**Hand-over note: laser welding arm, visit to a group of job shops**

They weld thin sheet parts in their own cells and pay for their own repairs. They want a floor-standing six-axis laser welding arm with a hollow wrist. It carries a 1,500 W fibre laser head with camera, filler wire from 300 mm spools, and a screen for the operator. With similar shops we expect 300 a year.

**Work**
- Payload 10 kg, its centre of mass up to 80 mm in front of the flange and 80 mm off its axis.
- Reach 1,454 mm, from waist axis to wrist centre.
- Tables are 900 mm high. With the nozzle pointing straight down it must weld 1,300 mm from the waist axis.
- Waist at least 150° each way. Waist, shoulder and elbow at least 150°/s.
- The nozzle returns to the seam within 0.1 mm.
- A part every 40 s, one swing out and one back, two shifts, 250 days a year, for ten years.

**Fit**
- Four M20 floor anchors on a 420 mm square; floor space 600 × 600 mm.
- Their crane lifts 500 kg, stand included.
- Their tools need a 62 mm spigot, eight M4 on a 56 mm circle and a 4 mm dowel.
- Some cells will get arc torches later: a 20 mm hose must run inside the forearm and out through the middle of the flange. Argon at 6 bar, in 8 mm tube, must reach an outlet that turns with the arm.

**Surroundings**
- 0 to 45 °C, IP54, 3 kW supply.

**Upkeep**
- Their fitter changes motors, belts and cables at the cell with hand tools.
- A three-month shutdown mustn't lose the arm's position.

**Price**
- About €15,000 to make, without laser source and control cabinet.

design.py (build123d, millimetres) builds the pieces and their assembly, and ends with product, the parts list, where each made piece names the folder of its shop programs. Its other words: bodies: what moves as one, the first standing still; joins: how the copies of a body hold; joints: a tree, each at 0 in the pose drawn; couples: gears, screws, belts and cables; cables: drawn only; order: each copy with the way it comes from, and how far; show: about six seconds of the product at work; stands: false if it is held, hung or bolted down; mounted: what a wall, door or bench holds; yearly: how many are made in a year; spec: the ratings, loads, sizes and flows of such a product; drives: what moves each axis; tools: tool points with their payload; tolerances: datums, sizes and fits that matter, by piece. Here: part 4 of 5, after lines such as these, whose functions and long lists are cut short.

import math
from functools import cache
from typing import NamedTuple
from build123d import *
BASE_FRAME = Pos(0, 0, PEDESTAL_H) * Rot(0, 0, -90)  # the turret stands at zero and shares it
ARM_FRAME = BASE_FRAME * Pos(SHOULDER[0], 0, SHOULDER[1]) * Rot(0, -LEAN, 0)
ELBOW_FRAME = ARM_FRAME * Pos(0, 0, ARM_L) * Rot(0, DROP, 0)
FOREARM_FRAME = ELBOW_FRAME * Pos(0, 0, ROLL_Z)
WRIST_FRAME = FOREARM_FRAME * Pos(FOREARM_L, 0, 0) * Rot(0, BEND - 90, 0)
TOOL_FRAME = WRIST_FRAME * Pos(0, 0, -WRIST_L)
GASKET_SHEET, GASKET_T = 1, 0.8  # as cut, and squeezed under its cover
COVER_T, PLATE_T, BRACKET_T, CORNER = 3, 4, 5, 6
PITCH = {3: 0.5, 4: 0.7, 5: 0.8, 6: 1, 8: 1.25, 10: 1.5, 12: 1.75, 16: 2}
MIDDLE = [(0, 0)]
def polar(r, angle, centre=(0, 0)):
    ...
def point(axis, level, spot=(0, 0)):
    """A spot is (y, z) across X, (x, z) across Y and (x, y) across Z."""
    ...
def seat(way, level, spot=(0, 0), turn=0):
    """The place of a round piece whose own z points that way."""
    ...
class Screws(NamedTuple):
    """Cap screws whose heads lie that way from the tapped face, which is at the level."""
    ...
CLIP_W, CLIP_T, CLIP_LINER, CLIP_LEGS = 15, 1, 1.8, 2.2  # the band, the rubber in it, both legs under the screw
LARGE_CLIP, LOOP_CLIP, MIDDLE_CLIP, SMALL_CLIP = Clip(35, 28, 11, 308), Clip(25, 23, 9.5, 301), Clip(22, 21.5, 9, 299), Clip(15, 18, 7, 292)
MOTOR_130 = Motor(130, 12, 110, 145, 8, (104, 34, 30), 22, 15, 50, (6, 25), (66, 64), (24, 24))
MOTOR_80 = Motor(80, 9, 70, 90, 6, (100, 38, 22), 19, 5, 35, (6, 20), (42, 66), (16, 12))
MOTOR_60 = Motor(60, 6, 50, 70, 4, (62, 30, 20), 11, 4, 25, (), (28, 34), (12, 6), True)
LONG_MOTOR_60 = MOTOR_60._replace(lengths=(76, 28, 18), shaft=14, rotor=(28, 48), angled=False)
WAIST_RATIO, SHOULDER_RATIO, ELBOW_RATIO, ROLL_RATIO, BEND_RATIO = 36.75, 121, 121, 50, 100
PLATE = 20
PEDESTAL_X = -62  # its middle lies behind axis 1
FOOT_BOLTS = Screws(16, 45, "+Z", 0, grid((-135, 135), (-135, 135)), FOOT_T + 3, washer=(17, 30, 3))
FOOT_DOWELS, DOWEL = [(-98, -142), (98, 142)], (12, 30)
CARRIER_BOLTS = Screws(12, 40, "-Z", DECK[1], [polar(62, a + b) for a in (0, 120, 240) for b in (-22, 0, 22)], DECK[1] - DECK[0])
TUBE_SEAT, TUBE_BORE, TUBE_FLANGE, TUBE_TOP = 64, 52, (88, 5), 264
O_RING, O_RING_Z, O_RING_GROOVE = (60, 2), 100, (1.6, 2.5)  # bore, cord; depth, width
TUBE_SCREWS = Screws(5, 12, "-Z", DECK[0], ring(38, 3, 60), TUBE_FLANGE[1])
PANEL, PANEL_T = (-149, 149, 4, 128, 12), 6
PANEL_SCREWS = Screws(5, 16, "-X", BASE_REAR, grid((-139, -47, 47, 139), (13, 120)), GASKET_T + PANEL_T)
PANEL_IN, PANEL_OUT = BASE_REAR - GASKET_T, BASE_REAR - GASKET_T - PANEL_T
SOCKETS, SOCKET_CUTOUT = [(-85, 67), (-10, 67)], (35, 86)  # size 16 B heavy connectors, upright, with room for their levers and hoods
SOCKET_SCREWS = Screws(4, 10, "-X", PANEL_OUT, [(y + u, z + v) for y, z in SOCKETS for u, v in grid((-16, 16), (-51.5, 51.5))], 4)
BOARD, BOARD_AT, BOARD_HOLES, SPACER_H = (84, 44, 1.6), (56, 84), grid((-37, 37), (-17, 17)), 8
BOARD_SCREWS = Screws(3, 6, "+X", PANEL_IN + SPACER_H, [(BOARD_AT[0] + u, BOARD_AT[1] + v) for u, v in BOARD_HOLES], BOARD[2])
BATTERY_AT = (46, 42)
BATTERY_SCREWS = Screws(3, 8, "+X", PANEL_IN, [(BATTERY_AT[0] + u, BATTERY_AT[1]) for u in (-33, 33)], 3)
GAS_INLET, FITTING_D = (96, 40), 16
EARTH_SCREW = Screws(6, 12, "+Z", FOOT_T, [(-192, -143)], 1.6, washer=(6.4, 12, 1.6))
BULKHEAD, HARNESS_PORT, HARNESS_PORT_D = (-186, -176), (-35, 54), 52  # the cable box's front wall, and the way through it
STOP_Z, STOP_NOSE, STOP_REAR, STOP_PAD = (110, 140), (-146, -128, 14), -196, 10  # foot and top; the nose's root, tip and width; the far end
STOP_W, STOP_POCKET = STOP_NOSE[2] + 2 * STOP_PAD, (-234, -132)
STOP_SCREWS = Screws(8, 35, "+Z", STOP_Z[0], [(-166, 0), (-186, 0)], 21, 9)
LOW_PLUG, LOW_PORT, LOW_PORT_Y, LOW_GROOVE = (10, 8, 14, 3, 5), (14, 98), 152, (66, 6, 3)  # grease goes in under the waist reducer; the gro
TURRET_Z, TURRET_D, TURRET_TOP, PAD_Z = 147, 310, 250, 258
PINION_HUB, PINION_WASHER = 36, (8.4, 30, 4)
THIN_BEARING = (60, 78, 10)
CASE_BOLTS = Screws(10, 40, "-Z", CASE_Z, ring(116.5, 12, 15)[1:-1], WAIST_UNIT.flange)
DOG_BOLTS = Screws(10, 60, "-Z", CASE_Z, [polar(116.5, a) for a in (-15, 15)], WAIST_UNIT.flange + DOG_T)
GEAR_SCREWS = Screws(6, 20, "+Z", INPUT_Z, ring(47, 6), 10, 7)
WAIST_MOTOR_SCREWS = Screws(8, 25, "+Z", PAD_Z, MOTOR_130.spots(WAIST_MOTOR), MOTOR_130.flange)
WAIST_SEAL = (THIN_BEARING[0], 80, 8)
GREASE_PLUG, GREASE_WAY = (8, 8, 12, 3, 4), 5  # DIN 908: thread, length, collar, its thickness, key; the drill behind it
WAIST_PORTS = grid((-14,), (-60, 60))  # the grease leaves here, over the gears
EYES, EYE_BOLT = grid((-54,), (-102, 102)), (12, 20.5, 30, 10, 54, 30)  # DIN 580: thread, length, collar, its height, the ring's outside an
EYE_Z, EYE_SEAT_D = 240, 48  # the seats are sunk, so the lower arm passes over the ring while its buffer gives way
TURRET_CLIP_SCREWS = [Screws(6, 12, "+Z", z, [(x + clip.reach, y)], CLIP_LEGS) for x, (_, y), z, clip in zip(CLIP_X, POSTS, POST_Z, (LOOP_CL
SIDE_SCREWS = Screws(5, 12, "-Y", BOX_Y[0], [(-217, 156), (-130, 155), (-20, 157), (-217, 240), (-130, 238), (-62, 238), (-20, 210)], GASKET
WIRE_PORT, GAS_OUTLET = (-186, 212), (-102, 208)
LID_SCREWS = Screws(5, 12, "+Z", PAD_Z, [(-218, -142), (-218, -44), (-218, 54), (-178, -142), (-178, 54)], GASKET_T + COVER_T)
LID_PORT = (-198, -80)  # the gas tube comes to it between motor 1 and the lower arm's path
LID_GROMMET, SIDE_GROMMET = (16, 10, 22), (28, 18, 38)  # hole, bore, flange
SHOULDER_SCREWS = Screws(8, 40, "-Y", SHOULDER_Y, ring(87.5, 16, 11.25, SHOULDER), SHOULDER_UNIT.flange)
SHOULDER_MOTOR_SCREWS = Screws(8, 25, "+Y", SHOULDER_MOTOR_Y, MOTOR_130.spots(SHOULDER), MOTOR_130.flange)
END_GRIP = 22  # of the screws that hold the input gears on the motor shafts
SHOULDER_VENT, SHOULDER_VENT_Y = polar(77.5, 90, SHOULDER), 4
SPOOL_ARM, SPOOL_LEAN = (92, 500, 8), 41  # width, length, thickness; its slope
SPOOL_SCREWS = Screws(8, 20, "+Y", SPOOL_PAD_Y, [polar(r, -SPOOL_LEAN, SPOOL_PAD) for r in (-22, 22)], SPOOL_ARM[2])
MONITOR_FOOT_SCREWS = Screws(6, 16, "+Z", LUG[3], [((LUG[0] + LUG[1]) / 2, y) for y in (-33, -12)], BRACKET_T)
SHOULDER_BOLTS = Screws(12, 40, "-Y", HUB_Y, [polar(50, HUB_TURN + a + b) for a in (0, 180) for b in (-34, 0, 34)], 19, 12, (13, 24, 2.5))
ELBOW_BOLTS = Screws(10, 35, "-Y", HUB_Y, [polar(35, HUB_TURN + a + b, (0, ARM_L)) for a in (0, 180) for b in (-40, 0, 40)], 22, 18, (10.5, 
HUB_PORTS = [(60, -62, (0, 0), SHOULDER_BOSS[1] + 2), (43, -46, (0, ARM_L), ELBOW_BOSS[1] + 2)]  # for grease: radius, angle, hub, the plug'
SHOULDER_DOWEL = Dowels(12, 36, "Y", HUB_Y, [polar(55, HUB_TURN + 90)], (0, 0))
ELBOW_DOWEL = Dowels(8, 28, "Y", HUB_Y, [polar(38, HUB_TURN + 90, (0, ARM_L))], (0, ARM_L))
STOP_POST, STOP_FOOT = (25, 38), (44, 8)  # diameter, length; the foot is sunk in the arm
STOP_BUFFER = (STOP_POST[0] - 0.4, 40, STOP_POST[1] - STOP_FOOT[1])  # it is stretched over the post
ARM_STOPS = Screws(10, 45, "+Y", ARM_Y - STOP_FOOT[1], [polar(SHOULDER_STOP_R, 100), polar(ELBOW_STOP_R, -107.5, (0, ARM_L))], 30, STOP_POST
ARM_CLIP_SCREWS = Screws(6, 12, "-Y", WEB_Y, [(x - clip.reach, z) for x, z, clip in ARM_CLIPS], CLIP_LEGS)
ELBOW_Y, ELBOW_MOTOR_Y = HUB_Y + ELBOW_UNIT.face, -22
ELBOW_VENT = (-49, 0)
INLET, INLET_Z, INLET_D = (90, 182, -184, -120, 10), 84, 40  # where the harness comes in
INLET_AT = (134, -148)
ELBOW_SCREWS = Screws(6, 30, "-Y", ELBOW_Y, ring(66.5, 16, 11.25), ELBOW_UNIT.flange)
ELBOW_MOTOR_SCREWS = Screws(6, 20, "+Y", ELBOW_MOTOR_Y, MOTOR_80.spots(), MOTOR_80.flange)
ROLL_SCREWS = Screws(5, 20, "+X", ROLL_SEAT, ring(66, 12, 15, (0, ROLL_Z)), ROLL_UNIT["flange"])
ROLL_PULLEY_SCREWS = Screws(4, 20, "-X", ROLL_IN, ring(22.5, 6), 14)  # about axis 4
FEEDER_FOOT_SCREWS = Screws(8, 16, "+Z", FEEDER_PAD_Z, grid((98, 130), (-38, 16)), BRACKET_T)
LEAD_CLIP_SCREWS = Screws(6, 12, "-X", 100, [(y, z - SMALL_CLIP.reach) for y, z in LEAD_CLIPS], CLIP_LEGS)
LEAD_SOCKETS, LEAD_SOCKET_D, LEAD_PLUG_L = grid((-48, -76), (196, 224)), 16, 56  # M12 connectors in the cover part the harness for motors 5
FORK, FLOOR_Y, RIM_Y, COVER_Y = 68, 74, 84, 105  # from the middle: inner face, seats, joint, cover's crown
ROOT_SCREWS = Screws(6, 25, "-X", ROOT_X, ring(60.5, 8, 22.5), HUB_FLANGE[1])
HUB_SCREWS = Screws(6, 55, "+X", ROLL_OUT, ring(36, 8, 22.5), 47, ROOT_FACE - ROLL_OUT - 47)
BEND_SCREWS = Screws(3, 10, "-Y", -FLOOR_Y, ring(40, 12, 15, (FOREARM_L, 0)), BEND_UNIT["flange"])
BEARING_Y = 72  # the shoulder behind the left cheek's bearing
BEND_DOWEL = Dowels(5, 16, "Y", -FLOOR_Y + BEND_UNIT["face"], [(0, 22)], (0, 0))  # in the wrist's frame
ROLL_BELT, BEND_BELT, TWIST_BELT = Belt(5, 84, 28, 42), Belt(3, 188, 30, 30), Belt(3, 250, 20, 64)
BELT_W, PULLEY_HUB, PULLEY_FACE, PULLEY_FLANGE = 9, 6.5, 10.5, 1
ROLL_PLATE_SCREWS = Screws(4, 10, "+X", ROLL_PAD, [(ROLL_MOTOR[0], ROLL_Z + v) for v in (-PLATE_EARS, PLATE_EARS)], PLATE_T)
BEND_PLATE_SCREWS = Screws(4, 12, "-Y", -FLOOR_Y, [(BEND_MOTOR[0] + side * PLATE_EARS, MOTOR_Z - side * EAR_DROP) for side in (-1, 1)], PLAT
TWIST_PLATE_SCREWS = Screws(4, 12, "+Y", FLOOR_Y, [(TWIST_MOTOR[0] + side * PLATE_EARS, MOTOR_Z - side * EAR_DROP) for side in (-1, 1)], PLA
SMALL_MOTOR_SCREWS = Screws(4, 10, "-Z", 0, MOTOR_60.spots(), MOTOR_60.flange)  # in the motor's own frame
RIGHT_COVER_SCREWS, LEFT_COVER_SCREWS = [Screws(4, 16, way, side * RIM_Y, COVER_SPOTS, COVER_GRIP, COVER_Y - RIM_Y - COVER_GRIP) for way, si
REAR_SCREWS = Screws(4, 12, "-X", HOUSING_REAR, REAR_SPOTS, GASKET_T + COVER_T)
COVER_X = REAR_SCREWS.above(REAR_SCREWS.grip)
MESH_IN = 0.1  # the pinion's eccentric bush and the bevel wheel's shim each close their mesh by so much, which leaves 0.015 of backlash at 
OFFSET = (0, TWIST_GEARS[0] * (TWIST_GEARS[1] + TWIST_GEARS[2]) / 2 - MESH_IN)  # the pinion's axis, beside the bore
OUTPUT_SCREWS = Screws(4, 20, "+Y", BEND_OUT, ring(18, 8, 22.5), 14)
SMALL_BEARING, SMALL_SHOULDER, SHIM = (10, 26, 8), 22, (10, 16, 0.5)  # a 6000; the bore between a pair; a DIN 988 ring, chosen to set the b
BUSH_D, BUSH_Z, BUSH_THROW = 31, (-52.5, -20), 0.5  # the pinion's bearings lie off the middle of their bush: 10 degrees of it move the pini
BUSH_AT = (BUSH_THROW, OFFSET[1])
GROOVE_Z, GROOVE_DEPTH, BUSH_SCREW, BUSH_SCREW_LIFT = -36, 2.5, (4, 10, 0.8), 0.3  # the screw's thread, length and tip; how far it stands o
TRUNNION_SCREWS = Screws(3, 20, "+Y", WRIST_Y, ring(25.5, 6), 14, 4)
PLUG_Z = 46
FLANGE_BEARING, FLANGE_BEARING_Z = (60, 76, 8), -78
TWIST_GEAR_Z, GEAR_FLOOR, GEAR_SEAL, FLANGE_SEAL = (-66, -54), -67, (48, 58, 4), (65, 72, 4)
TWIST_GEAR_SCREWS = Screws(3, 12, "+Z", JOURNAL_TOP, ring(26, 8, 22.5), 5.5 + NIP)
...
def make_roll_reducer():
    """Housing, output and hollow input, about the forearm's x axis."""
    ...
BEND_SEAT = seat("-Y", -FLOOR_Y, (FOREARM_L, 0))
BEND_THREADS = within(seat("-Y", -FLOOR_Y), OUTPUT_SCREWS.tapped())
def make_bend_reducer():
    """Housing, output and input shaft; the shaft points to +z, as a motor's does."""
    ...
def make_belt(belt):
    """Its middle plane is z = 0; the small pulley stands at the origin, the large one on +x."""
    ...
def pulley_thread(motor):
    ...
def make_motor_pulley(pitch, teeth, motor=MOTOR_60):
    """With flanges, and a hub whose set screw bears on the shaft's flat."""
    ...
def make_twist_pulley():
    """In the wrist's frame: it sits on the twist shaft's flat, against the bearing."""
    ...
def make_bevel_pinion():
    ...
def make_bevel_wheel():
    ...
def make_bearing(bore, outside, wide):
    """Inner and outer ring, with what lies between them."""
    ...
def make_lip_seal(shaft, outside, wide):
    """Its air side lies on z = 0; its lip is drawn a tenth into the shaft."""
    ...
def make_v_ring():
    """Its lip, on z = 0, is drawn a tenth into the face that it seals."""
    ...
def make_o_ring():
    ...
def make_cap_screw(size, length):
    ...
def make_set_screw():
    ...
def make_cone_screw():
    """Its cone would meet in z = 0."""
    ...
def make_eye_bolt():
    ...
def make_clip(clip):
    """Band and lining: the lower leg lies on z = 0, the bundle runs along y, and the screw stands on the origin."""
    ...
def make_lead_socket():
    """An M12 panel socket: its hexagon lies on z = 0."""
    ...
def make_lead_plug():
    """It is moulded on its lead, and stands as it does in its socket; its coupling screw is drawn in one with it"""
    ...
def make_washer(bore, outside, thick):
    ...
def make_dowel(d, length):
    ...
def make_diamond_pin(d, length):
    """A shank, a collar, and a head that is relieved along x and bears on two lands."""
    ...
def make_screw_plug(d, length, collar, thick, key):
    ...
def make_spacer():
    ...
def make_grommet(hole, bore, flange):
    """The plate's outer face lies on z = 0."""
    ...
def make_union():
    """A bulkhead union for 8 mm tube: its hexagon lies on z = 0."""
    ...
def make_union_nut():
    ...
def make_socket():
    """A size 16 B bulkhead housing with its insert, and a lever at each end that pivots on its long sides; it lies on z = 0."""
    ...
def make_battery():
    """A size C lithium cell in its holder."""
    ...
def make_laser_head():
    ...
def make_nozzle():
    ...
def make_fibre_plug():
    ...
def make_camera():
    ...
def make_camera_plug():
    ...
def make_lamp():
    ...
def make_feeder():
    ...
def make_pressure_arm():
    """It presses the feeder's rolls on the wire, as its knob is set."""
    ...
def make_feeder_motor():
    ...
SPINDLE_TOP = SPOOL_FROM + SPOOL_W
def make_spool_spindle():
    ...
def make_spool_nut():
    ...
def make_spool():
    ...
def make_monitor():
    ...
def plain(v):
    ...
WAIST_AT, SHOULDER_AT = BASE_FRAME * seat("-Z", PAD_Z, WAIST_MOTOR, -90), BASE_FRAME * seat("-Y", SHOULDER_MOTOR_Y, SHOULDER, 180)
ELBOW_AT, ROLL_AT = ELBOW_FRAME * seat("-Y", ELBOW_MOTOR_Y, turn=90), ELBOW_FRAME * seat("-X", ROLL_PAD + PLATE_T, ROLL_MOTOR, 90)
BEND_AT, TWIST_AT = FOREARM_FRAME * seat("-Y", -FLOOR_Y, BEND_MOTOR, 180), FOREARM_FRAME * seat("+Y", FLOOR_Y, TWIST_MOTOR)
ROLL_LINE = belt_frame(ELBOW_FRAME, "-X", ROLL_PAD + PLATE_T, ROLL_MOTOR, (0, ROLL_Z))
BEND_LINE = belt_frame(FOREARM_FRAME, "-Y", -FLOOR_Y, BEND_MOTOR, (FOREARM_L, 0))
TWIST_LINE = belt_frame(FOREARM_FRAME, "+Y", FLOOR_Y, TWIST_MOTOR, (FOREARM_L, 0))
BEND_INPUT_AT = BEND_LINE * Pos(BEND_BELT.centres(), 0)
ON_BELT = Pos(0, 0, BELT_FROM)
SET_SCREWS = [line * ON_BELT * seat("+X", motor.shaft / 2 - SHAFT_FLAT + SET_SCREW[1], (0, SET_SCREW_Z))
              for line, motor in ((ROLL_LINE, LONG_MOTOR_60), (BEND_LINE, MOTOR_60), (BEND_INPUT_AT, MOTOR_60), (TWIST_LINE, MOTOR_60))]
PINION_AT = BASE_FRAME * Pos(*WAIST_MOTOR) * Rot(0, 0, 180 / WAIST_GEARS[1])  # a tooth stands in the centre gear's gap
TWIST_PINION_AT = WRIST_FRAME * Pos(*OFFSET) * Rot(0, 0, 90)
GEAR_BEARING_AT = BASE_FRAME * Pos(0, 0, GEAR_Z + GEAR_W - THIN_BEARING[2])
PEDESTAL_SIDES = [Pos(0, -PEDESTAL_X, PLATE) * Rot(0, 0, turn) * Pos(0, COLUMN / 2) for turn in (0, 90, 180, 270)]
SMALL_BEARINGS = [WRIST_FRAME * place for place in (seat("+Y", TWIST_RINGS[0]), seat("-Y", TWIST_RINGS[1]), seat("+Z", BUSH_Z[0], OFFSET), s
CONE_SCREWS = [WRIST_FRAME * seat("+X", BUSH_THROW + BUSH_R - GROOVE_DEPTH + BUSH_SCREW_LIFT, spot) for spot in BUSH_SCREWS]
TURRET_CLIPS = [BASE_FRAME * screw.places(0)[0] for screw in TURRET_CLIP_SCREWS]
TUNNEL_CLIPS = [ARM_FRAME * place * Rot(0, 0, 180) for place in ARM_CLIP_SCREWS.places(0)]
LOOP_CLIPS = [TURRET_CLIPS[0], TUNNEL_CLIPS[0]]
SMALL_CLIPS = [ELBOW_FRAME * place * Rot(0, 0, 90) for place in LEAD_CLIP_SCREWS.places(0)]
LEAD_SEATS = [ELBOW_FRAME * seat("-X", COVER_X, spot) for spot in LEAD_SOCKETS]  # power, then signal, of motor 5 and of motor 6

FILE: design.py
UNIONS = [BASE_FRAME * seat("-X", PANEL_OUT, GAS_INLET), BASE_FRAME * seat("-Y", SIDE_SCREWS.above(SIDE_SCREWS.grip), GAS_OUTLET), SPOOL_FRAME * seat("+X", SPOOL_ARM[1], (0, CONDUIT_AT))]
PINION_SCREW = Screws(8, 16, "-Z", PAD_Z - MOTOR_130.reach, MIDDLE, 1 + PINION_WASHER[2], washer=PINION_WASHER)
SHOULDER_END_SCREW, ELBOW_END_SCREW = (Screws(motor.screw, 35, "+Z", motor.reach, MIDDLE, END_GRIP) for motor in (MOTOR_130, MOTOR_80))
WRIST_PLUG = (24, 14, 29, 4, 12)  # DIN 908, listed as the grease plug is
GREASE_PLUGS = [*(BASE_FRAME * seat("+Z", PAD_Z, spot) for spot in WAIST_PORTS), BASE_FRAME * seat("+Y", SHOULDER_VENT_Y, SHOULDER_VENT),
                *(ARM_FRAME * seat("-Y", level, polar(r, angle, hub)) for r, angle, hub, level in HUB_PORTS), ELBOW_FRAME * seat("+Y", ELBOW_MOTOR_Y, ELBOW_VENT)]

SCREWS = {  # name: the group, and the frame that it stands in
    "Foot bolt": (FOOT_BOLTS, BASE_FRAME), "Carrier bolt": (CARRIER_BOLTS, BASE_FRAME), "Tube screw": (TUBE_SCREWS, BASE_FRAME),
    "Connector plate screw": (PANEL_SCREWS, BASE_FRAME), "Socket screw": (SOCKET_SCREWS, BASE_FRAME), "Board screw": (BOARD_SCREWS, BASE_FRAME),
    "Battery screw": (BATTERY_SCREWS, BASE_FRAME), "Earth screw": (EARTH_SCREW, BASE_FRAME),
    "Waist stop screw": (STOP_SCREWS, BASE_FRAME), "Dog bolt": (DOG_BOLTS, BASE_FRAME),
    "Right clip screw": (TURRET_CLIP_SCREWS[0], BASE_FRAME), "Left clip screw": (TURRET_CLIP_SCREWS[1], BASE_FRAME), "Arm clip screw": (ARM_CLIP_SCREWS, ARM_FRAME), "Lead clip screw": (LEAD_CLIP_SCREWS, ELBOW_FRAME),
    "Case bolt": (CASE_BOLTS, BASE_FRAME), "Centre gear screw, thread lock": (GEAR_SCREWS, BASE_FRAME), "Waist motor screw": (WAIST_MOTOR_SCREWS, BASE_FRAME),
    "Pinion screw, thread lock": (PINION_SCREW, PINION_AT), "Side plate screw": (SIDE_SCREWS, BASE_FRAME),
    "Lid screw": (LID_SCREWS, BASE_FRAME), "Shoulder case screw": (SHOULDER_SCREWS, BASE_FRAME), "Shoulder motor screw": (SHOULDER_MOTOR_SCREWS, BASE_FRAME),
    "Shoulder end screw, thread lock": (SHOULDER_END_SCREW, SHOULDER_AT), "Shoulder bolt": (SHOULDER_BOLTS, ARM_FRAME), "Elbow bolt": (ELBOW_BOLTS, ARM_FRAME),
    "Arm stop screw, thread lock": (ARM_STOPS, ARM_FRAME), "Elbow case screw": (ELBOW_SCREWS, ELBOW_FRAME), "Elbow motor screw": (ELBOW_MOTOR_SCREWS, ELBOW_FRAME),
    "Elbow end screw, thread lock": (ELBOW_END_SCREW, ELBOW_AT), "Roll case screw": (ROLL_SCREWS, ELBOW_FRAME), "Roll pulley screw, thread lock": (ROLL_PULLEY_SCREWS, FOREARM_FRAME),
    "Roll motor screw": (SMALL_MOTOR_SCREWS, ROLL_AT), "Roll plate screw": (ROLL_PLATE_SCREWS, ELBOW_FRAME), "Elbow cover screw": (REAR_SCREWS, ELBOW_FRAME),
    "Root screw": (ROOT_SCREWS, FOREARM_FRAME), "Hub screw": (HUB_SCREWS, FOREARM_FRAME), "Bend case screw": (BEND_SCREWS, FOREARM_FRAME),
    "Bend motor screw": (SMALL_MOTOR_SCREWS, BEND_AT), "Bend plate screw": (BEND_PLATE_SCREWS, FOREARM_FRAME), "Twist motor screw": (SMALL_MOTOR_SCREWS, TWIST_AT),
    "Twist plate screw": (TWIST_PLATE_SCREWS, FOREARM_FRAME), "Right cover screw": (RIGHT_COVER_SCREWS, FOREARM_FRAME), "Left cover screw": (LEFT_COVER_SCREWS, FOREARM_FRAME),
    "Bend output screw": (OUTPUT_SCREWS, WRIST_FRAME), "Trunnion screw": (TRUNNION_SCREWS, WRIST_FRAME), "Bevel pinion screw, thread lock": (BEVEL_PINION_SCREW, WRIST_FRAME),
    "Twist pulley screw, thread lock": (TWIST_PULLEY_SCREW, WRIST_FRAME), "Bevel wheel screw, thread lock": (BEVEL_WHEEL_SCREW, TWIST_PINION_AT), "Twist gear screw, thread lock": (TWIST_GEAR_SCREWS, WRIST_FRAME),
    "Flange housing screw": (HOUSING_SCREWS, WRIST_FRAME), "Adapter screw": (ADAPTER_SCREWS, TOOL_FRAME), "Head arm screw": (HEAD_ARM_SCREWS, TOOL_FRAME),
    "Head plate screw": (HEAD_PLATE_SCREWS, TOOL_FRAME), "Head screw": (HEAD_SCREWS, TOOL_FRAME), "Holder screw": (HOLDER_SCREWS, TOOL_FRAME),
    "Feeder foot screw, thread lock": (FEEDER_FOOT_SCREWS, ELBOW_FRAME), "Feeder screw": (FEEDER_SCREWS, ELBOW_FRAME), "Spool arm screw, thread lock": (SPOOL_SCREWS, BASE_FRAME),
    "Feeder motor screw": (FEEDER_MOTOR_SCREWS, ELBOW_FRAME), "Pressure arm screw": (PRESSURE_ARM_SCREW, ELBOW_FRAME),
    "Spindle screw, thread lock": (SPOOL_SCREW, SPOOL_FRAME), "Monitor foot screw": (MONITOR_FOOT_SCREWS, BASE_FRAME), "Monitor screw": (MONITOR_SCREWS, MONITOR_FRAME),
}


DOWELS = {  # joint: the group, the frame that it stands in, the piece that it is pressed into, and the way that it goes in from
    "Shoulder": (SHOULDER_DOWEL, ARM_FRAME, "Lower arm", "+Y"), "Elbow": (ELBOW_DOWEL, ARM_FRAME, "Lower arm", "+Y"), "Bend": (BEND_DOWEL, WRIST_FRAME, "Wrist body", "-Y"),
    "Head arm": (HEAD_ARM_DOWELS, TOOL_FRAME, "Head arm", "+Z"), "Head plate": (HEAD_PLATE_DOWELS, TOOL_FRAME, "Head arm", "+X"), "Head": (HEAD_DOWELS, TOOL_FRAME, "Head plate", "+X"),
}


def round_dowel(joint):
    group, frame, _, way = DOWELS[joint]
    return frame * group.place(way, 0) * make_dowel(group.d, group.length)


def diamond_pin(joint):
    group, frame, _, way = DOWELS[joint]
    return frame * group.place(way, -1) * make_diamond_pin(group.d, group.length)


def pins(joint):
    """The names of a joint's pins."""
    return [f"{joint} diamond pin"] if DOWELS[joint][0].pilot else [f"{joint} dowel", f"{joint} diamond pin"]


def screws(name):
    group, frame = SCREWS[name]
    return [frame * place * make_cap_screw(group.size, group.length) for place in group.places()]


def washers(name, piece=None):
    """The washer under each head of a group."""
    group, frame = SCREWS[name]
    return [frame * place * (piece or make_washer(*group.washer)) for place in group.places(group.grip - group.washer[2])]


# ---------------------------------------------------------------- the harness's way
def leg(body, frame, *spots):
    return [(body, (frame * Pos(*spot)).position) for spot in spots]


def tangents(route):
    steps = [(b - a).normalized() for (_, a), (_, b) in zip(route, route[1:])]
    return [(before + after).normalized() for before, after in zip(steps[:1] + steps, steps + steps[-1:])]


def stations(route):
    """A plane across the bundle at each spot, turned as little as can be from the one before."""
    side, planes = Vector(0.6, 0, 0.8), []
    for (_, at), along in zip(route, tangents(route)):
        side = (side - along * side.dot(along)).normalized()
        planes.append(Plane(at, x_dir=side, z_dir=along))
    return planes


def lane(route, offset):
    """The way of one cable in a bundle, so far beside the bundle's middle; the shoulder's sleeve draws the cables closer."""
    return [(spot[0], plane.from_local_coords(Vector(offset) * (SNUG if spot in SHOULDER_LOOP else 1))) for spot, plane in zip(route, stations(route))]


def astride(route, frame, spot):
    """The place of a bung at that spot, with its holes on the cables."""
    return min(stations(route), key=lambda plane: (plane.origin - (frame * Pos(*spot)).position).length).location


def held(body, place, clip, way=-1):
    """The stretch of a bundle through a clip that stands at that place."""
    return leg(body, place, *((-clip.reach, way * y, clip.height()) for y in (-CLIP_W, CLIP_W)))


# The waist twists 500 of harness, from the base's bung to the turret's clips, and the roll 535 or more, from the elbow's plugs to the forearm's bung: both under 360 degrees a metre.
# The elbow's loop has 315 from its clip to the inlet, which are 240 apart at most.
# The shoulder's has 600 between clips that are 360 apart at most, and bends on 3.5 diameters or more over the whole range; its cloth is drawn close, without folds
TO_WAIST = leg("frame", BASE_FRAME, (-200, *HARNESS_PORT), BASE_BUNG, (-160, *HARNESS_PORT), (-108, -20, 42), (-52, -4, 36), (-12, 0, 58), (0, 0, 100), (0, 0, 160), (0, 0, 220), (0, 0, TUBE_TOP))
TO_SHOULDER = leg("turret", BASE_FRAME, (0, -11, 288), (-4, -42, 294), (-11, -76, 276))
SHOULDER_LOOP = [*held("turret", LOOP_CLIPS[0], LOOP_CLIP),
                 *leg("turret", BASE_FRAME, (-9, -157, 268), (12, -197, 257), (50, -221, 241), (117, -238, 226), (163, -244, 235), (199, -243, 265), (216, -232, 308), (209, -213, 350)),
                 *leg("lower arm", ARM_FRAME, (-32, -194, -32), (-36, -163, 30), (-43, -147, 74)), *held("lower arm", LOOP_CLIPS[1], LOOP_CLIP), *leg("lower arm", ARM_FRAME, (-50, -139, 200))]
IN_ARM = leg("lower arm", ARM_FRAME, (-62, -133, 320), (-60, -132, 410))
ELBOW_LOOP = [*leg("lower arm", ARM_FRAME, (-48, -142, 470)), *held("lower arm", TUNNEL_CLIPS[1], LARGE_CLIP), *leg("lower arm", ARM_FRAME, (-32, -166, 583)),
              *leg("upper arm", ELBOW_FRAME, (8, -192, -28), (62, -231, -20), (104, -229, -6), (130, -196, 25), (134, -160, 55), (*INLET_AT, INLET_Z))]
TO_ELBOW = [*TO_WAIST, *TO_SHOULDER, *SHOULDER_LOOP, *IN_ARM, *ELBOW_LOOP, *leg("upper arm", ELBOW_FRAME, INLET_BUNG, (*INLET_AT, 134))]

TO_PORT = [*TO_ELBOW, *leg("upper arm", ELBOW_FRAME, (124, -128, 164), (98, -92, 161)), *(spot for place in SMALL_CLIPS for spot in held("upper arm", place, SMALL_CLIP)),
           *leg("upper arm", ELBOW_FRAME, (90, 54, 166), (90, 72, 159), PORT_BUNG, PORT_MOUTH)]


if __name__ == "__main__":
    wall, gusset, dowel, spacer, socket = make_pedestal_wall(), make_pedestal_gusset(), make_dowel(*DOWEL), make_spacer(), make_socket()
    stop_pad, stop_post, stop_buffer, union, union_nut = make_stop_pad(), make_stop_post(), make_washer(*STOP_BUFFER), make_union(), make_union_nut()
    stator_130, rotor_130, brake_130, encoder_130 = make_motor(MOTOR_130)
    stator_80, rotor_80, brake_80, encoder_80 = make_motor(MOTOR_80)
    stator_60, rotor_60, brake_60, encoder_60 = make_motor(MOTOR_60)
    long_stator_60, long_rotor_60, long_brake_60, long_encoder_60 = make_motor(LONG_MOTOR_60)
    waist_case, waist_carrier, waist_input = make_waist_reducer()
    shoulder_case, shoulder_carrier, shoulder_input = make_shoulder_reducer()
    elbow_case, elbow_carrier, elbow_input = make_elbow_reducer()
    roll_case, roll_output, roll_input = make_roll_reducer()
    bend_case, bend_output, bend_input = make_bend_reducer()
    thin_inner, thin_outer = make_bearing(*THIN_BEARING)
    small_inner, small_outer = make_bearing(*SMALL_BEARING)
    flange_inner, flange_outer = make_bearing(*FLANGE_BEARING)
    bend_pulley, set_screw, grease_plug = make_motor_pulley(BEND_BELT.pitch, BEND_BELT.small), make_set_screw(), make_screw_plug(*GREASE_PLUG)
    wrist_motor_plate, forearm_gasket, eye_bolt, shim, cone_screw = make_wrist_motor_plate(), make_forearm_gasket(), make_eye_bolt(), make_washer(*SHIM), make_cone_screw()
    (large_band, large_lining), (loop_band, loop_lining) = make_clip(LARGE_CLIP), make_clip(LOOP_CLIP)
    (middle_band, middle_lining), (small_band, small_lining) = make_clip(MIDDLE_CLIP), make_clip(SMALL_CLIP)
    lead_socket, lead_plug = make_lead_socket(), make_lead_plug()

    assembly = Compound(children=[
        Pos(0, -PEDESTAL_X) * make_pedestal_foot(),  # Pedestal foot-1
        *[side * Rot(90, 0, 0) * wall for side in PEDESTAL_SIDES],  # Pedestal wall
        *[side * Plane.YZ.offset(-PLATE / 2).location * gusset for side in PEDESTAL_SIDES],  # Pedestal gusset
        BASE_FRAME * make_pedestal_top(),  # Pedestal top-1
        *[BASE_FRAME * Pos(*spot, -DOWEL[1] / 2) * dowel for spot in FOOT_DOWELS],  # Foot dowel
        *washers("Foot bolt"),  # Foot washer
        *screws("Foot bolt"),  # Foot bolt

        BASE_FRAME * make_base(),  # Base-1
        BASE_FRAME * make_waist_stop(),  # Waist stop-1
        *[BASE_FRAME * Pos(0, y) * stop_pad for y in (-STOP_W / 2, STOP_NOSE[2] / 2)],  # Stop pad
        *screws("Waist stop screw"),  # Waist stop screw
        BASE_FRAME * seat("+Y", LOW_PORT_Y, LOW_PORT) * make_screw_plug(*LOW_PLUG),  # Low grease plug-1
        astride(TO_WAIST, BASE_FRAME, BASE_BUNG) * make_base_bung(),  # Base bung-1
        *washers("Earth screw"),  # Earth washer
        *screws("Earth screw"),  # Earth screw
        BASE_FRAME * make_connector_gasket(),  # Connector gasket-1
        BASE_FRAME * make_connector_plate(),  # Connector plate-1
        *screws("Connector plate screw"),  # Connector plate screw
        BASE_FRAME * seat("-X", PANEL_OUT, SOCKETS[0]) * socket,  # Power socket-1
        BASE_FRAME * seat("-X", PANEL_OUT, SOCKETS[1]) * socket,  # Signal socket-1
        *screws("Socket screw"),  # Socket screw
        *[BASE_FRAME * place * spacer for place in BOARD_SCREWS.places(-SPACER_H)],  # Board spacer
        BASE_FRAME * seat("+X", BOARD_SCREWS.level, BOARD_AT) * make_battery_board(),  # Battery board-1
        *screws("Board screw"),  # Board screw
        BASE_FRAME * seat("+X", PANEL_IN, BATTERY_AT) * make_battery(),  # Battery-1
        *screws("Battery screw"),  # Battery screw
        *[place * union for place in UNIONS],  # Bulkhead union
        *[place * Pos(0, 0, -t - 5) * union_nut for place, t in zip(UNIONS, (PANEL_T, COVER_T, SPOOL_ARM[2]))],  # Union nut

        BASE_FRAME * WAIST_SEAT * waist_case,  # Waist reducer case-1
        BASE_FRAME * WAIST_SEAT * waist_carrier,  # Waist reducer carrier-1
        BASE_FRAME * WAIST_SEAT * waist_input,  # Waist reducer input-1
        *screws("Carrier bolt"),  # Carrier bolt
        *screws("Case bolt"),  # Case bolt
        BASE_FRAME * make_waist_dog(),  # Waist dog-1
        *screws("Dog bolt"),  # Dog bolt
        BASE_FRAME * make_waist_tube(),  # Waist tube-1
        BASE_FRAME * Pos(0, 0, O_RING_Z) * make_o_ring(),  # Tube O-ring-1
        *screws("Tube screw"),  # Tube screw
        BASE_FRAME * make_centre_gear(),  # Centre gear-1
        *screws("Centre gear screw, thread lock"),  # Centre gear screw, thread lock
        GEAR_BEARING_AT * thin_inner,  # Gear bearing inner ring-1
        GEAR_BEARING_AT * thin_outer,  # Gear bearing outer ring-1
        BASE_FRAME * seat("-Z", PAD_Z - 1) * make_lip_seal(*WAIST_SEAL),  # Waist seal-1
        WAIST_AT * stator_130,  # Waist motor stator-1
        PINION_AT * seat("-Z", PAD_Z) * rotor_130,  # Waist motor rotor-1
        WAIST_AT * brake_130,  # Waist motor brake-1
        WAIST_AT * encoder_130,  # Waist motor encoder-1
        *screws("Waist motor screw"),  # Waist motor screw
        PINION_AT * make_waist_pinion(),  # Waist pinion-1
        *washers("Pinion screw, thread lock", make_pinion_washer()),  # Pinion washer
        *screws("Pinion screw, thread lock"),  # Pinion screw, thread lock

        BASE_FRAME * make_turret(),  # Turret-1
        *[BASE_FRAME * seat("+Z", EYE_Z, spot, 90) * eye_bolt for spot in EYES],  # Eye bolt
        *[place * loop_band for place in LOOP_CLIPS],  # Loop clip band
        *[place * loop_lining for place in LOOP_CLIPS],  # Loop clip lining
        TURRET_CLIPS[1] * middle_band,  # Middle clip band-1
        TURRET_CLIPS[1] * middle_lining,  # Middle clip lining-1
        *screws("Right clip screw"),  # Right clip screw
        *screws("Left clip screw"),  # Left clip screw
        *[place * grease_plug for place in GREASE_PLUGS],  # Grease plug
        BASE_FRAME * make_side_gasket(),  # Side gasket-1
        BASE_FRAME * make_side_plate(),  # Side plate-1
        *screws("Side plate screw"),  # Side plate screw
        BASE_FRAME * seat("-Y", SIDE_SCREWS.above(SIDE_SCREWS.grip), WIRE_PORT) * make_grommet(*SIDE_GROMMET),  # Side grommet-1
        BASE_FRAME * make_lid_gasket(),  # Lid gasket-1
        BASE_FRAME * make_turret_lid(),  # Turret lid-1
        *screws("Lid screw"),  # Lid screw
        BASE_FRAME * seat("+Z", LID_SCREWS.above(LID_SCREWS.grip), LID_PORT) * make_grommet(*LID_GROMMET),  # Lid grommet-1

        BASE_FRAME * SHOULDER_SEAT * shoulder_case,  # Shoulder reducer case-1
        ARM_FRAME * SHOULDER_HUB * shoulder_carrier,  # Shoulder reducer carrier-1
        SHOULDER_AT * shoulder_input,  # Shoulder reducer input gear-1
        *screws("Shoulder case screw"),  # Shoulder case screw
        SHOULDER_AT * stator_130,  # Shoulder motor stator-1
        SHOULDER_AT * rotor_130,  # Shoulder motor rotor-1
        SHOULDER_AT * brake_130,  # Shoulder motor brake-1
        SHOULDER_AT * encoder_130,  # Shoulder motor encoder-1
        *screws("Shoulder motor screw"),  # Shoulder motor screw
        *screws("Shoulder end screw, thread lock"),  # Shoulder end screw, thread lock

        ARM_FRAME * make_lower_arm(),  # Lower arm-1
        *washers("Shoulder bolt"),  # Shoulder washer
        *screws("Shoulder bolt"),  # Shoulder bolt
        *washers("Elbow bolt"),  # Elbow washer
        *screws("Elbow bolt"),  # Elbow bolt
        diamond_pin("Shoulder"),  # Shoulder diamond pin-1
        diamond_pin("Elbow"),  # Elbow diamond pin-1
        TUNNEL_CLIPS[1] * large_band,  # Large clip band-1
        TUNNEL_CLIPS[1] * large_lining,  # Large clip lining-1
        *screws("Arm clip screw"),  # Arm clip screw
        *[ARM_FRAME * place * stop_post for place in ARM_STOPS.places(0)],  # Stop post
        *[ARM_FRAME * place * stop_buffer for place in ARM_STOPS.places(STOP_FOOT[1])],  # Arm stop buffer
        *screws("Arm stop screw, thread lock"),  # Arm stop screw, thread lock

        ELBOW_FRAME * ELBOW_SEAT * elbow_case,  # Elbow reducer case-1
        ARM_FRAME * ELBOW_HUB * elbow_carrier,  # Elbow reducer carrier-1
        ELBOW_AT * elbow_input,  # Elbow reducer input gear-1
        *screws("Elbow case screw"),  # Elbow case screw
        ELBOW_AT * stator_80,  # Elbow motor stator-1
        ELBOW_AT * rotor_80,  # Elbow motor rotor-1
        ELBOW_AT * brake_80,  # Elbow motor brake-1
        ELBOW_AT * encoder_80,  # Elbow motor encoder-1
        *screws("Elbow motor screw"),  # Elbow motor screw
        *screws("Elbow end screw, thread lock"),  # Elbow end screw, thread lock
        ELBOW_FRAME * make_elbow_housing(),  # Elbow housing-1
        astride(TO_ELBOW, ELBOW_FRAME, INLET_BUNG) * make_inlet_bung(),  # Inlet bung-1
        astride(TO_PORT, ELBOW_FRAME, PORT_MOUTH) * Pos(0, 0, PORT_MOUTH[2] - PORT_BUNG[2]) * make_port_bung(),  # Port bung-1
        ELBOW_FRAME * make_elbow_gasket(),  # Elbow gasket-1
        ELBOW_FRAME * make_elbow_cover(),  # Elbow cover-1
        *screws("Elbow cover screw"),  # Elbow cover screw
        *[place * small_band for place in SMALL_CLIPS],  # Small clip band
        *[place * small_lining for place in SMALL_CLIPS],  # Small clip lining
        *screws("Lead clip screw"),  # Lead clip screw
        *[place * lead_socket for place in LEAD_SEATS[::2]],  # Wrist power socket
        *[place * lead_socket for place in LEAD_SEATS[1::2]],  # Wrist signal socket
        *[place * Pos(0, 0, -COVER_T - 5) * union_nut for place in LEAD_SEATS],  # Socket nut
        *[place * lead_plug for place in LEAD_SEATS[::2]],  # Wrist power plug
        *[place * lead_plug for place in LEAD_SEATS[1::2]],  # Wrist signal plug

        FOREARM_FRAME * roll_case,  # Roll reducer housing-1
        FOREARM_FRAME * roll_output,  # Roll reducer output-1
        FOREARM_FRAME * roll_input,  # Roll reducer input-1
        *screws("Roll case screw"),  # Roll case screw
        FOREARM_FRAME * make_roll_pulley(),  # Roll pulley-1
        *screws("Roll pulley screw, thread lock"),  # Roll pulley screw, thread lock
        ROLL_AT * long_stator_60,  # Roll motor stator-1
        ROLL_LINE * long_rotor_60,  # Roll motor rotor-1
        ROLL_AT * long_brake_60,  # Roll motor brake-1
        ROLL_AT * long_encoder_60,  # Roll motor encoder-1
        ROLL_AT * make_roll_motor_plate(),  # Roll motor plate-1
        *screws("Roll motor screw"),  # Roll motor screw
        *screws("Roll plate screw"),  # Roll plate screw
        ROLL_LINE * ON_BELT * make_motor_pulley(ROLL_BELT.pitch, ROLL_BELT.small, LONG_MOTOR_60),  # Roll motor pulley-1
        ROLL_LINE * ON_BELT * make_belt(ROLL_BELT),  # Roll belt-1
        *[place * set_screw for place in SET_SCREWS],  # Pulley set screw, thread lock

        FOREARM_FRAME * make_roll_hub(),  # Roll hub-1
        FOREARM_FRAME * make_roll_tube(),  # Roll tube-1
        FOREARM_FRAME * seat("-X", COVER_X) * make_v_ring(),  # Roll tube seal-1
        *screws("Hub screw"),  # Hub screw
        *screws("Root screw"),  # Root screw
        FOREARM_FRAME * make_forearm(),  # Forearm-1
        FOREARM_FRAME * Pos(FOREARM_BUNG) * make_forearm_bung(),  # Forearm bung-1
        *[FOREARM_FRAME * Pos(0, shift) * forearm_gasket for shift in (-2 * RIM_Y - GASKET_SHEET, 0)],  # Forearm gasket
        FOREARM_FRAME * make_right_cover(),  # Right cover-1
        FOREARM_FRAME * make_left_cover(),  # Left cover-1
        *screws("Right cover screw"),  # Right cover screw
        *screws("Left cover screw"),  # Left cover screw
        *[place * wrist_motor_plate for place in (BEND_AT, TWIST_AT * Pos(0, 0, PLATE_T) * Rot(180, 0, 0))],  # Wrist motor plate

        BEND_AT * stator_60,  # Bend motor stator-1
        BEND_LINE * rotor_60,  # Bend motor rotor-1
        BEND_AT * brake_60,  # Bend motor brake-1
        BEND_AT * encoder_60,  # Bend motor encoder-1
        *screws("Bend motor screw"),  # Bend motor screw
        *screws("Bend plate screw"),  # Bend plate screw
        *[place * ON_BELT * bend_pulley for place in (BEND_LINE, BEND_INPUT_AT)],  # Bend pulley
        BEND_LINE * ON_BELT * make_belt(BEND_BELT),  # Bend belt-1
        FOREARM_FRAME * BEND_SEAT * bend_case,  # Bend reducer housing-1
        WRIST_FRAME * seat("-Y", -FLOOR_Y) * bend_output,  # Bend reducer output-1
        BEND_INPUT_AT * bend_input,  # Bend reducer input-1
        *screws("Bend case screw"),  # Bend case screw
        *screws("Bend output screw"),  # Bend output screw
        diamond_pin("Bend"),  # Bend diamond pin-1

        WRIST_FRAME * make_wrist_body(),  # Wrist body-1
        WRIST_FRAME * make_trunnion(),  # Trunnion-1
        *screws("Trunnion screw"),  # Trunnion screw
        WRIST_FRAME * seat("+Y", BEARING_Y) * thin_inner,  # Cheek bearing inner ring-1
        WRIST_FRAME * seat("+Y", BEARING_Y) * thin_outer,  # Cheek bearing outer ring-1
        WRIST_FRAME * make_bore_sleeve(),  # Bore sleeve-1
        WRIST_FRAME * Pos(*OFFSET, PLUG_Z) * make_screw_plug(*WRIST_PLUG),  # Wrist plug-1

        TWIST_AT * stator_60,  # Twist motor stator-1
        TWIST_LINE * rotor_60,  # Twist motor rotor-1
        TWIST_AT * brake_60,  # Twist motor brake-1
        TWIST_AT * encoder_60,  # Twist motor encoder-1
        *screws("Twist motor screw"),  # Twist motor screw
        *screws("Twist plate screw"),  # Twist plate screw
        TWIST_LINE * ON_BELT * make_motor_pulley(TWIST_BELT.pitch, TWIST_BELT.small),  # Twist motor pulley-1
        TWIST_LINE * ON_BELT * make_belt(TWIST_BELT),  # Twist belt-1
        WRIST_FRAME * make_twist_pulley(),  # Twist pulley-1
        *washers("Twist pulley screw, thread lock"),  # Twist pulley washer
        *screws("Twist pulley screw, thread lock"),  # Twist pulley screw, thread lock
        WRIST_FRAME * make_twist_shaft(),  # Twist shaft-1
        *[place * small_inner for place in SMALL_BEARINGS],  # Small bearing inner ring
        *[place * small_outer for place in SMALL_BEARINGS],  # Small bearing outer ring
        WRIST_FRAME * seat("+Y", TWIST_RINGS[0] + SMALL_BEARING[2]) * make_shaft_spacer(),  # Shaft spacer-1
        WRIST_FRAME * seat("+Z", BUSH_Z[0] + SMALL_BEARING[2], OFFSET) * make_pinion_spacer(),  # Pinion spacer-1
        *[WRIST_FRAME * place * shim for place in (seat("-Y", TWIST_RINGS[0]), seat("+Z", BUSH_Z[1], OFFSET))],  # Bevel shim
        WRIST_FRAME * Pos(*BUSH_AT) * make_pinion_bush(),  # Pinion bush-1
        *[place * cone_screw for place in CONE_SCREWS],  # Bush screw, thread lock
        WRIST_FRAME * seat("+Y", OFFSET[1]) * make_bevel_pinion(),  # Bevel pinion-1
        *washers("Bevel pinion screw, thread lock"),  # Bevel pinion washer
        *screws("Bevel pinion screw, thread lock"),  # Bevel pinion screw, thread lock
        TWIST_PINION_AT * seat("-Z", MESH_IN) * make_bevel_wheel(),  # Bevel wheel-1
        *washers("Bevel wheel screw, thread lock"),  # Bevel wheel washer
        *screws("Bevel wheel screw, thread lock"),  # Bevel wheel screw, thread lock
        TWIST_PINION_AT * make_twist_pinion(),  # Twist pinion-1
        WRIST_FRAME * make_twist_gear(),  # Twist gear-1
        *screws("Twist gear screw, thread lock"),  # Twist gear screw, thread lock
        WRIST_FRAME * Pos(0, 0, TWIST_GEAR_Z[1] - GEAR_SEAL[2]) * make_lip_seal(*GEAR_SEAL),  # Gear seal-1
        WRIST_FRAME * Pos(0, 0, FLANGE_BEARING_Z) * flange_inner,  # Flange bearing inner ring-1
        WRIST_FRAME * Pos(0, 0, FLANGE_BEARING_Z) * flange_outer,  # Flange bearing outer ring-1
        WRIST_FRAME * make_flange_housing(),  # Flange housing-1
        *screws("Flange housing screw"),  # Flange housing screw
        WRIST_FRAME * Pos(0, 0, NOSE_Z + 0.5) * make_lip_seal(*FLANGE_SEAL),  # Flange seal-1
        WRIST_FRAME * make_tool_flange(),  # Tool flange-1

        TOOL_FRAME * Pos(*FLANGE_PIN[0], -PIN[1] / 2) * make_dowel(*PIN),  # Flange dowel-1
        TOOL_FRAME * make_tool_adapter(),  # Tool adapter-1
        *screws("Adapter screw"),  # Adapter screw
        TOOL_FRAME * make_head_arm(),  # Head arm-1
        *screws("Head arm screw"),  # Head arm screw
        round_dowel("Head arm"),  # Head arm dowel-1
        diamond_pin("Head arm"),  # Head arm diamond pin-1
        TOOL_FRAME * make_head_plate(),  # Head plate-1
        *screws("Head plate screw"),  # Head plate screw
        round_dowel("Head plate"),  # Head plate dowel-1
        diamond_pin("Head plate"),  # Head plate diamond pin-1
        TOOL_FRAME * make_laser_head(),  # Laser head-1
        TOOL_FRAME * make_nozzle(),  # Nozzle-1
        TOOL_FRAME * make_fibre_plug(),  # Fibre plug-1
        TOOL_FRAME * make_camera(),  # Camera-1
        TOOL_FRAME * make_camera_plug(),  # Camera plug-1
        TOOL_FRAME * make_lamp(),  # Gooseneck lamp-1
        *screws("Head screw"),  # Head screw
        round_dowel("Head"),  # Head dowel-1
        diamond_pin("Head"),  # Head diamond pin-1
        TOOL_FRAME * make_guide_holder(),  # Guide holder-1
        *screws("Holder screw"),  # Holder screw
        TOOL_FRAME * make_wire_guide(),  # Wire guide-1
        TOOL_FRAME * seat("+Y", HOLDER_Y, (NOZZLE_X, GUIDE_SCREW_Z)) * set_screw,  # Guide set screw-1

        ELBOW_FRAME * make_feeder_bracket(),  # Feeder bracket-1
        *screws("Feeder foot screw, thread lock"),  # Feeder foot screw, thread lock
        ELBOW_FRAME * make_feeder(),  # Wire feeder-1
        ELBOW_FRAME * make_feeder_motor(),  # Wire feeder motor-1
        ELBOW_FRAME * make_pressure_arm(),  # Pressure arm-1
        *screws("Feeder motor screw"),  # Feeder motor screw
        *screws("Pressure arm screw"),  # Pressure arm screw
        *screws("Feeder screw"),  # Feeder screw
        SPOOL_FRAME * make_spool_arm(),  # Spool arm-1
        *screws("Spool arm screw, thread lock"),  # Spool arm screw, thread lock
        SPOOL_FRAME * make_spool_spindle(),  # Spool spindle-1
        *screws("Spindle screw, thread lock"),  # Spindle screw, thread lock
        SPOOL_FRAME * make_spool(),  # Wire spool-1
        SPOOL_FRAME * make_spool_nut(),  # Spool nut-1
        BASE_FRAME * make_monitor_bracket(),  # Monitor bracket-1
        *screws("Monitor foot screw"),  # Monitor foot screw
        MONITOR_FRAME * make_monitor(),  # Monitor-1
        *screws("Monitor screw"),  # Monitor screw
    ])


# ---------------------------------------------------------------- the product: pieces
BLUE, BLACK, ANODISED = "#0a6fc2 paint", "#1d1d20 paint", "black anodised"
IRON, CAST, ALUMINIUM, STEEL, GEAR_STEEL, RUBBER = "cast iron", "aluminium A356", "aluminium 6061-T6", "mild steel S235", "case-hardening steel 16MnCr5", "rubber NBR"
MADE = {
    "Pedestal foot": (STEEL, BLACK), "Pedestal wall": (STEEL, BLACK), "Pedestal gusset": (STEEL, BLACK), "Pedestal top": (STEEL, BLACK),
    "Base": (IRON, BLUE), "Connector plate": (STEEL, BLACK), "Connector gasket": (RUBBER, "black rubber"), "Battery board": ("FR4", "green plastic"),
    "Waist tube": ("steel C45", "blackened steel"), "Centre gear": (GEAR_STEEL, "ground steel"), "Waist pinion": (GEAR_STEEL, "ground steel"),
    "Turret": (IRON, BLUE), "Side plate": (STEEL, BLACK), "Side gasket": (RUBBER, "black rubber"), "Turret lid": (STEEL, BLACK), "Lower arm": (CAST, BLUE),
    "Elbow housing": (CAST, BLUE), "Elbow cover": ("aluminium 5052-H32", BLUE), "Elbow gasket": (RUBBER, "black rubber"),
    "Roll pulley": (ALUMINIUM, "aluminium"), "Roll motor plate": (STEEL, "zinc steel"), "Roll hub": (ALUMINIUM, BLUE), "Roll tube": (ALUMINIUM, ANODISED),
    "Forearm": (CAST, BLUE), "Forearm gasket": (RUBBER, "black rubber"), "Right cover": (CAST, BLUE), "Left cover": (CAST, BLUE), "Wrist motor plate": (STEEL, "zinc steel"),
    "Wrist body": (CAST, BLUE), "Trunnion": ("steel C45", "bright steel"), "Bore sleeve": (ALUMINIUM, ANODISED), "Twist shaft": ("alloy steel 42CrMo4", "bright steel"),
    "Twist pinion": (GEAR_STEEL, "ground steel"), "Twist gear": (GEAR_STEEL, "ground steel"), "Flange housing": (ALUMINIUM, BLUE), "Tool flange": ("alloy steel 42CrMo4", "blackened steel"),
    "Tool adapter": (ALUMINIUM, ANODISED), "Head arm": (ALUMINIUM, "aluminium"), "Head plate": (ALUMINIUM, "aluminium"), "Guide holder": (ALUMINIUM, "aluminium"),
    "Wire guide": ("copper", "copper"), "Feeder bracket": (STEEL, BLACK), "Spool arm": (STEEL, BLACK), "Monitor bracket": (STEEL, BLACK),
    "Pinion washer": (STEEL, "blackened steel"), "Waist stop": (STEEL, "zinc steel"), "Waist dog": ("steel C45", "blackened steel"), "Stop post": ("steel C45", "blackened steel"), "Lid gasket": (RUBBER, "black rubber"),
    "Pinion bush": ("steel C45", "bright steel"), "Shaft spacer": ("steel C45", "ground steel"), "Pinion spacer": ("steel C45", "ground steel"),
    **{f"{place} bung": (RUBBER, "black rubber") for place in ("Base", "Inlet", "Port", "Forearm")},
}
COUNTS = {"Pedestal wall": 4, "Pedestal gusset": 4, "Foot dowel": 2, "Foot washer": 4, "Board spacer": 4, "Shoulder washer": 6, "Elbow washer": 6, "Stop post": 2, "Arm stop buffer": 2,
          "Stop pad": 2, "Eye bolt": 2, "Small clip band": 2, "Small clip lining": 2, "Socket nut": 4, "Bush screw, thread lock": 2,
          **{f"Wrist {kind} {half}": 2 for kind in ("power", "signal") for half in ("socket", "plug")},
          **{name: len(group.spots) for name, (group, _) in SCREWS.items()}}


def every(*names):
    """All copies of each name; a name that ends in a number is that copy."""
    return [copy for name in names for copy in ([name] if name[-1].isdigit() or name[0] == "@" else [f"{name}-{k + 1}" for k in range(COUNTS.get(name, 1))])]


def thread(male, d, pitch, start, end):
    return {"male": male, "d": d, "pitch": pitch, "from": plain(start), "to": plain(end)}


def tapped(cuts):
    return [thread(False, hole.d, hole.pitch(), mouth, mouth - hole.way * hole.depth) for hole in cuts for mouth in hole.mouths]


def bought(name, material, finish, grams, threads=(), **more):
    return {"bought": name, "material": material, "finish": finish, "grams": grams, **({"threads": list(threads)} if threads else {}), **more}


def unit(prefix, name, parts, material="alloy steel"):
    """The parts of one bought unit: suffix, finish, grams, tapped holes."""
    return {f"{prefix} {suffix}": bought(name, material, finish, grams, tapped(holes)) for suffix, finish, grams, holes in parts}


def servo(axis, motor):
    name, grams = {
        MOTOR_130: ("AC servo motor, frame 130, 220 V 2 kW, 7.7 N m, 23 N m peak, 3500 rpm, with 24 V brake 12 N m and absolute encoder", (5200, 2000, 1400, 400)),
        MOTOR_80: ("AC servo motor, frame 80, 220 V 1 kW, 3.18 N m, 9.5 N m peak, 5000 rpm, with 24 V brake 4 N m and absolute encoder", (2200, 800, 700, 200)),
        LONG_MOTOR_60: ("AC servo motor, frame 60, 220 V 400 W, 1.27 N m, 3.8 N m peak, 5000 rpm, with 24 V brake 1.3 N m and absolute encoder", (950, 330, 370, 100)),
        MOTOR_60: ("AC servo motor, frame 60, 220 V 200 W, 0.64 N m, 1.9 N m peak, 5000 rpm, with 24 V brake 1.3 N m, absolute encoder and angled plugs", (750, 220, 380, 100)),
    }[motor]
    return unit(f"{axis} motor", name, zip(("stator", "rotor", "brake", "encoder"), (BLACK, "bright steel", BLACK, BLACK), grams, ([], shaft_thread(motor), [], [])), "steel")


def bearing(prefix, name, inner, outer):
    return unit(prefix, name, [("inner ring", "ground steel", inner, []), ("outer ring", "ground steel", outer, [])], "bearing steel")


def washer(name, grams):
    return bought(f"large or penny washer {name}, zinc steel", STEEL, "zinc steel", grams)


def belt(size):
    return bought(f"timing belt HTD {size.pitch}M, {BELT_W} wide, endless, {size.pitch * size.teeth} long, {size.teeth} teeth", "rubber", "black rubber", 15, flexible=True)


def pulley(size, teeth, grams, threads=pulley_thread(MOTOR_60)):
    return bought(f"timing pulley HTD {size.pitch}M, {teeth} teeth, for a {BELT_W} mm belt, bore with a flat", "aluminium", "aluminium", grams, tapped(threads))


def seal(size, grams):
    return bought("rotary shaft seal {} x {} x {}, type A, nbr".format(*size), "rubber", "black rubber", grams)


def screw_plug(size, pitch, grams):
    return bought(f"screw plug DIN908 M{size[0]}x{pitch}, steel, hexagon socket {size[4]}", STEEL, "zinc steel", grams, [thread(True, size[0], pitch, (0, 0, 0), (0, 0, -size[1]))])


def p_clip(prefix, clip, band, lining):
    name = f"retaining clamp DIN 3016-1 form D1, {clip.d} x {CLIP_W}, steel with a rubber lining, for M6"
    return {f"{prefix} clip band": bought(name, "zinc steel", "zinc steel", band), f"{prefix} clip lining": bought(name, "rubber", "black rubber", lining, flexible=True)}


def m12_pair(kind, coding):
    return {f"Wrist {kind} socket": bought(f"circular connector M12 {coding}, panel socket, front mount M16x1.5, IP67", "brass", "nickel", 18,
                                           [thread(True, LEAD_SOCKET_D, 1.5, (0, 0, 0), (0, 0, -12)), thread(False, 12, 1, (0, 0, 14), (0, 0, 6))]),
            f"Wrist {kind} plug": bought(f"circular cable plug M12 {coding}, straight, moulded, IP67", "plastic", "black plastic", 16, [thread(True, 12, 1, (0, 0, 14.5), (0, 0, 7))])}


def screw_finish(name):
    """The screws in and round the hubs, and those of the forearm's covers, are painted with the arm."""
    return BLUE if name in ("Shoulder bolt", "Elbow bolt", "Shoulder case screw", "Elbow case screw", "Hub screw", "Right cover screw", "Left cover screw") else "zinc steel" if "plate screw" in name else "blackened steel"


HEAD = "water-cooled fibre laser welding head 1500 W with QBH socket and plug, copper nozzle, 12 V viewing camera and LED lamp"
FEEDER = "cold wire feeder with 24 V 50 W gear motor"
SPINDLE_THREAD = [point("Z", SPINDLE_TOP + z, SPOOL_SCREW.spots[0]) for z in (0, 14)]
PIECES = {
    **{name: {"folder": name.lower().replace(" ", "_"), "material": material, "finish": finish} for name, (material, finish) in MADE.items()},
    **{name: {"bought": f"ISO4762 M{group.size}x{group.length}", "finish": screw_finish(name)} for name, (group, _) in SCREWS.items()},
    **{f"{joint} dowel": {"bought": f"ISO2338 {group.d}x{group.length}"} for joint, (group, *_) in DOWELS.items() if not group.pilot},
    **{f"{joint} diamond pin": bought(f"diamond locating pin with collar {group.d} x {group.length}, hardened steel, shank m6, head g6", "steel", "ground steel", {5: 2.5, 8: 10, 12: 28}[group.d]) for joint, (group, *_) in DOWELS.items()},
    **p_clip("Large", LARGE_CLIP, 18.4, 4.7), **p_clip("Loop", LOOP_CLIP, 14.8, 3.4), **p_clip("Middle", MIDDLE_CLIP, 13.7, 3), **p_clip("Small", SMALL_CLIP, 11.2, 2.1),
    **m12_pair("power", "M, 5 pins and earth, 630 V, 8 A"), **m12_pair("signal", "A, 8 pins, 30 V, 2 A"),
    **servo("Waist", MOTOR_130), **servo("Shoulder", MOTOR_130), **servo("Elbow", MOTOR_80), **servo("Roll", LONG_MOTOR_60), **servo("Bend", MOTOR_60), **servo("Twist", MOTOR_60),

    **unit("Waist reducer", f"hollow cycloidal reducer with main bearings and seals, {WAIST_RATIO} to 1, 980 N m, 2450 N m peak",
           [("case", "grey steel", 8800, []), ("carrier", "bright steel", 9500, WAIST_THREADS), ("input", "bright steel", 1200, WAIST_INPUT_THREADS)]),
    **unit("Shoulder reducer", f"cycloidal reducer with main bearings and seals, {SHOULDER_RATIO} to 1, 784 N m, 1960 N m peak",
           [("case", BLUE, 3600, []), ("carrier", BLUE, 5400, SHOULDER_THREADS), ("input gear", "bright steel", 330, [])]),
    **unit("Elbow reducer", f"cycloidal reducer with main bearings and seals, {ELBOW_RATIO} to 1, 245 N m, 612 N m peak",
           [("case", BLUE, 2100, []), ("carrier", BLUE, 2400, ELBOW_THREADS), ("input gear", "bright steel", 200, [])]),
    **unit("Roll reducer", f"strain wave reducer, hollow unit 32 with crossed roller bearing, {ROLL_RATIO} to 1, 76 N m, bore 36",
           [("housing", "grey steel", 2600, []), ("output", "bright steel", 900, HUB_SCREWS.tapped()), ("input", "bright steel", 300, ROLL_INPUT_THREADS)]),
    **unit("Bend reducer", f"strain wave reducer, flat unit 20 with crossed roller bearing and input shaft, {BEND_RATIO} to 1, 40 N m",
           [("housing", "grey steel", 480, []), ("output", "bright steel", 320, BEND_THREADS), ("input", "bright steel", 150, [])]),
    **bearing("Gear bearing", "thin section bearing 60 x 78 x 10, radial, C3, 11.4 kN", 43, 60),
    **bearing("Cheek bearing", "thin section bearing 60 x 78 x 10, radial, C3, sealed, 11.4 kN", 43, 60),
    **bearing("Small bearing", "ball bearing 6000 10 x 26 x 8, sealed, 4.55 kN", 6, 13),
    **bearing("Flange bearing", "slim crossed roller bearing 60 x 76 x 8, 5.7 kN", 35, 55),
    "Roll belt": belt(ROLL_BELT), "Bend belt": belt(BEND_BELT), "Twist belt": belt(TWIST_BELT),
    "Roll motor pulley": pulley(ROLL_BELT, ROLL_BELT.small, 47, pulley_thread(LONG_MOTOR_60)), "Bend pulley": pulley(BEND_BELT, BEND_BELT.small, 22),
    "Twist motor pulley": pulley(TWIST_BELT, TWIST_BELT.small, 11), "Twist pulley": pulley(TWIST_BELT, TWIST_BELT.large, 61, []),
    "Bevel pinion": bought("straight bevel gear, module 1, 16 teeth, case hardened", GEAR_STEEL, "ground steel", 6),
    "Bevel wheel": bought("straight bevel gear, module 1, 32 teeth, case hardened", GEAR_STEEL, "ground steel", 41),
    "Waist seal": seal(WAIST_SEAL, 39), "Gear seal": seal(GEAR_SEAL, 6), "Flange seal": seal(FLANGE_SEAL, 4), "Tube O-ring": {"bought": "ORING {}x{}".format(*O_RING)},
    "Arm stop buffer": bought("polyurethane tube 40 x 25, 90 Shore A, cut 30 long", "rubber", "black rubber", 28),
    "Stop pad": bought("polyurethane pad 30 x 18 x 10, 90 Shore A", "rubber", "black rubber", 6),
    "Roll tube seal": bought("V-ring shaft seal V-35A, nbr", "rubber", "black rubber", 2, flexible=True),
    "Bevel shim": bought("shim ring {} x {} x {}, steel, DIN 988".format(*SHIM), "steel", "bright steel", 0.5),
    "Bush screw, thread lock": bought("cone point set screw ISO4027 M{}x{}".format(*BUSH_SCREW), "steel", "blackened steel", 0.7, [thread(True, BUSH_SCREW[0], PITCH[BUSH_SCREW[0]], (0, 0, 2), (0, 0, BUSH_SCREW[1] + BUSH_SCREW[2] / 2))]),
    "Eye bolt": bought("eye bolt DIN580 M12, 340 kg, steel C15E, zinc-plated", "forged steel C15E", "zinc steel", 163, [thread(True, EYE_BOLT[0], PITCH[EYE_BOLT[0]], (0, 0, -EYE_BOLT[1]), (0, 0, 0))]),
    "Socket nut": bought("thin brass nut M16x1.5", "brass", "nickel", 5, [thread(False, LEAD_SOCKET_D, 1.5, (0, 0, 0), (0, 0, 5))]),
    "Foot dowel": {"bought": "ISO2338 {}x{}".format(*DOWEL)}, "Flange dowel": {"bought": "ISO2338 {}x{}".format(*PIN)},
    "Foot washer": {"bought": "ISO7089 M16"}, "Earth washer": {"bought": "ISO7089 M6", "finish": "brass"},
    "Shoulder washer": {"bought": "ISO7089 M12", "finish": BLUE}, "Elbow washer": {"bought": "ISO7089 M10", "finish": BLUE},  # both of hardness 300 HV, as the hubs are soft
    "Twist pulley washer": washer("ISO7093 M5, 15 x 1.2", 1.5), "Bevel wheel washer": washer("ISO7093 M5, 15 x 1.2", 1.5), "Bevel pinion washer": washer("ISO7093 M3, 9 x 0.8", 0.4),
    "Pulley set screw, thread lock": {"bought": "ISO4026 M{}x{}".format(*SET_SCREW)}, "Guide set screw": {"bought": "ISO4026 M{}x{}".format(*SET_SCREW)},
    "Grease plug": {**screw_plug(GREASE_PLUG, 1, 5), "finish": "brass"}, "Low grease plug": {**screw_plug(LOW_PLUG, 1, 8), "finish": "brass"}, "Wrist plug": screw_plug(WRIST_PLUG, 1.5, 59),
    "Board spacer": bought("brass board spacer M3, 8 high, with a 6 mm stud", "brass", "brass", 1.8, [thread(True, 3, 0.5, (0, 0, 0), (0, 0, -6)), thread(False, 3, 0.5, (0, 0, 8), (0, 0, 2))]),
    "Power socket": bought("heavy duty connector, bulkhead housing 16 B with a 40 pole crimp insert, 500 V 16 A", "aluminium", "grey paint", 260),
    "Signal socket": bought("heavy duty connector, bulkhead housing 16 B with a 72 pole crimp insert, 250 V 10 A", "aluminium", "grey paint", 260),
    "Battery": bought("primary lithium battery ER26500, 3.6 V 8.5 Ah, in a holder with leads", "plastic", "#5a3a8c plastic", 70),
    "Bulkhead union": bought("push-in bulkhead union M16x1, 8 mm tube, 10 bar", "brass", "nickel", 36, [thread(True, FITTING_D, 1, (0, 0, 0), (0, 0, -16))]),
    "Union nut": bought("thin brass nut M16x1", "brass", "nickel", 5, [thread(False, FITTING_D, 1, (0, 0, 0), (0, 0, 5))]),
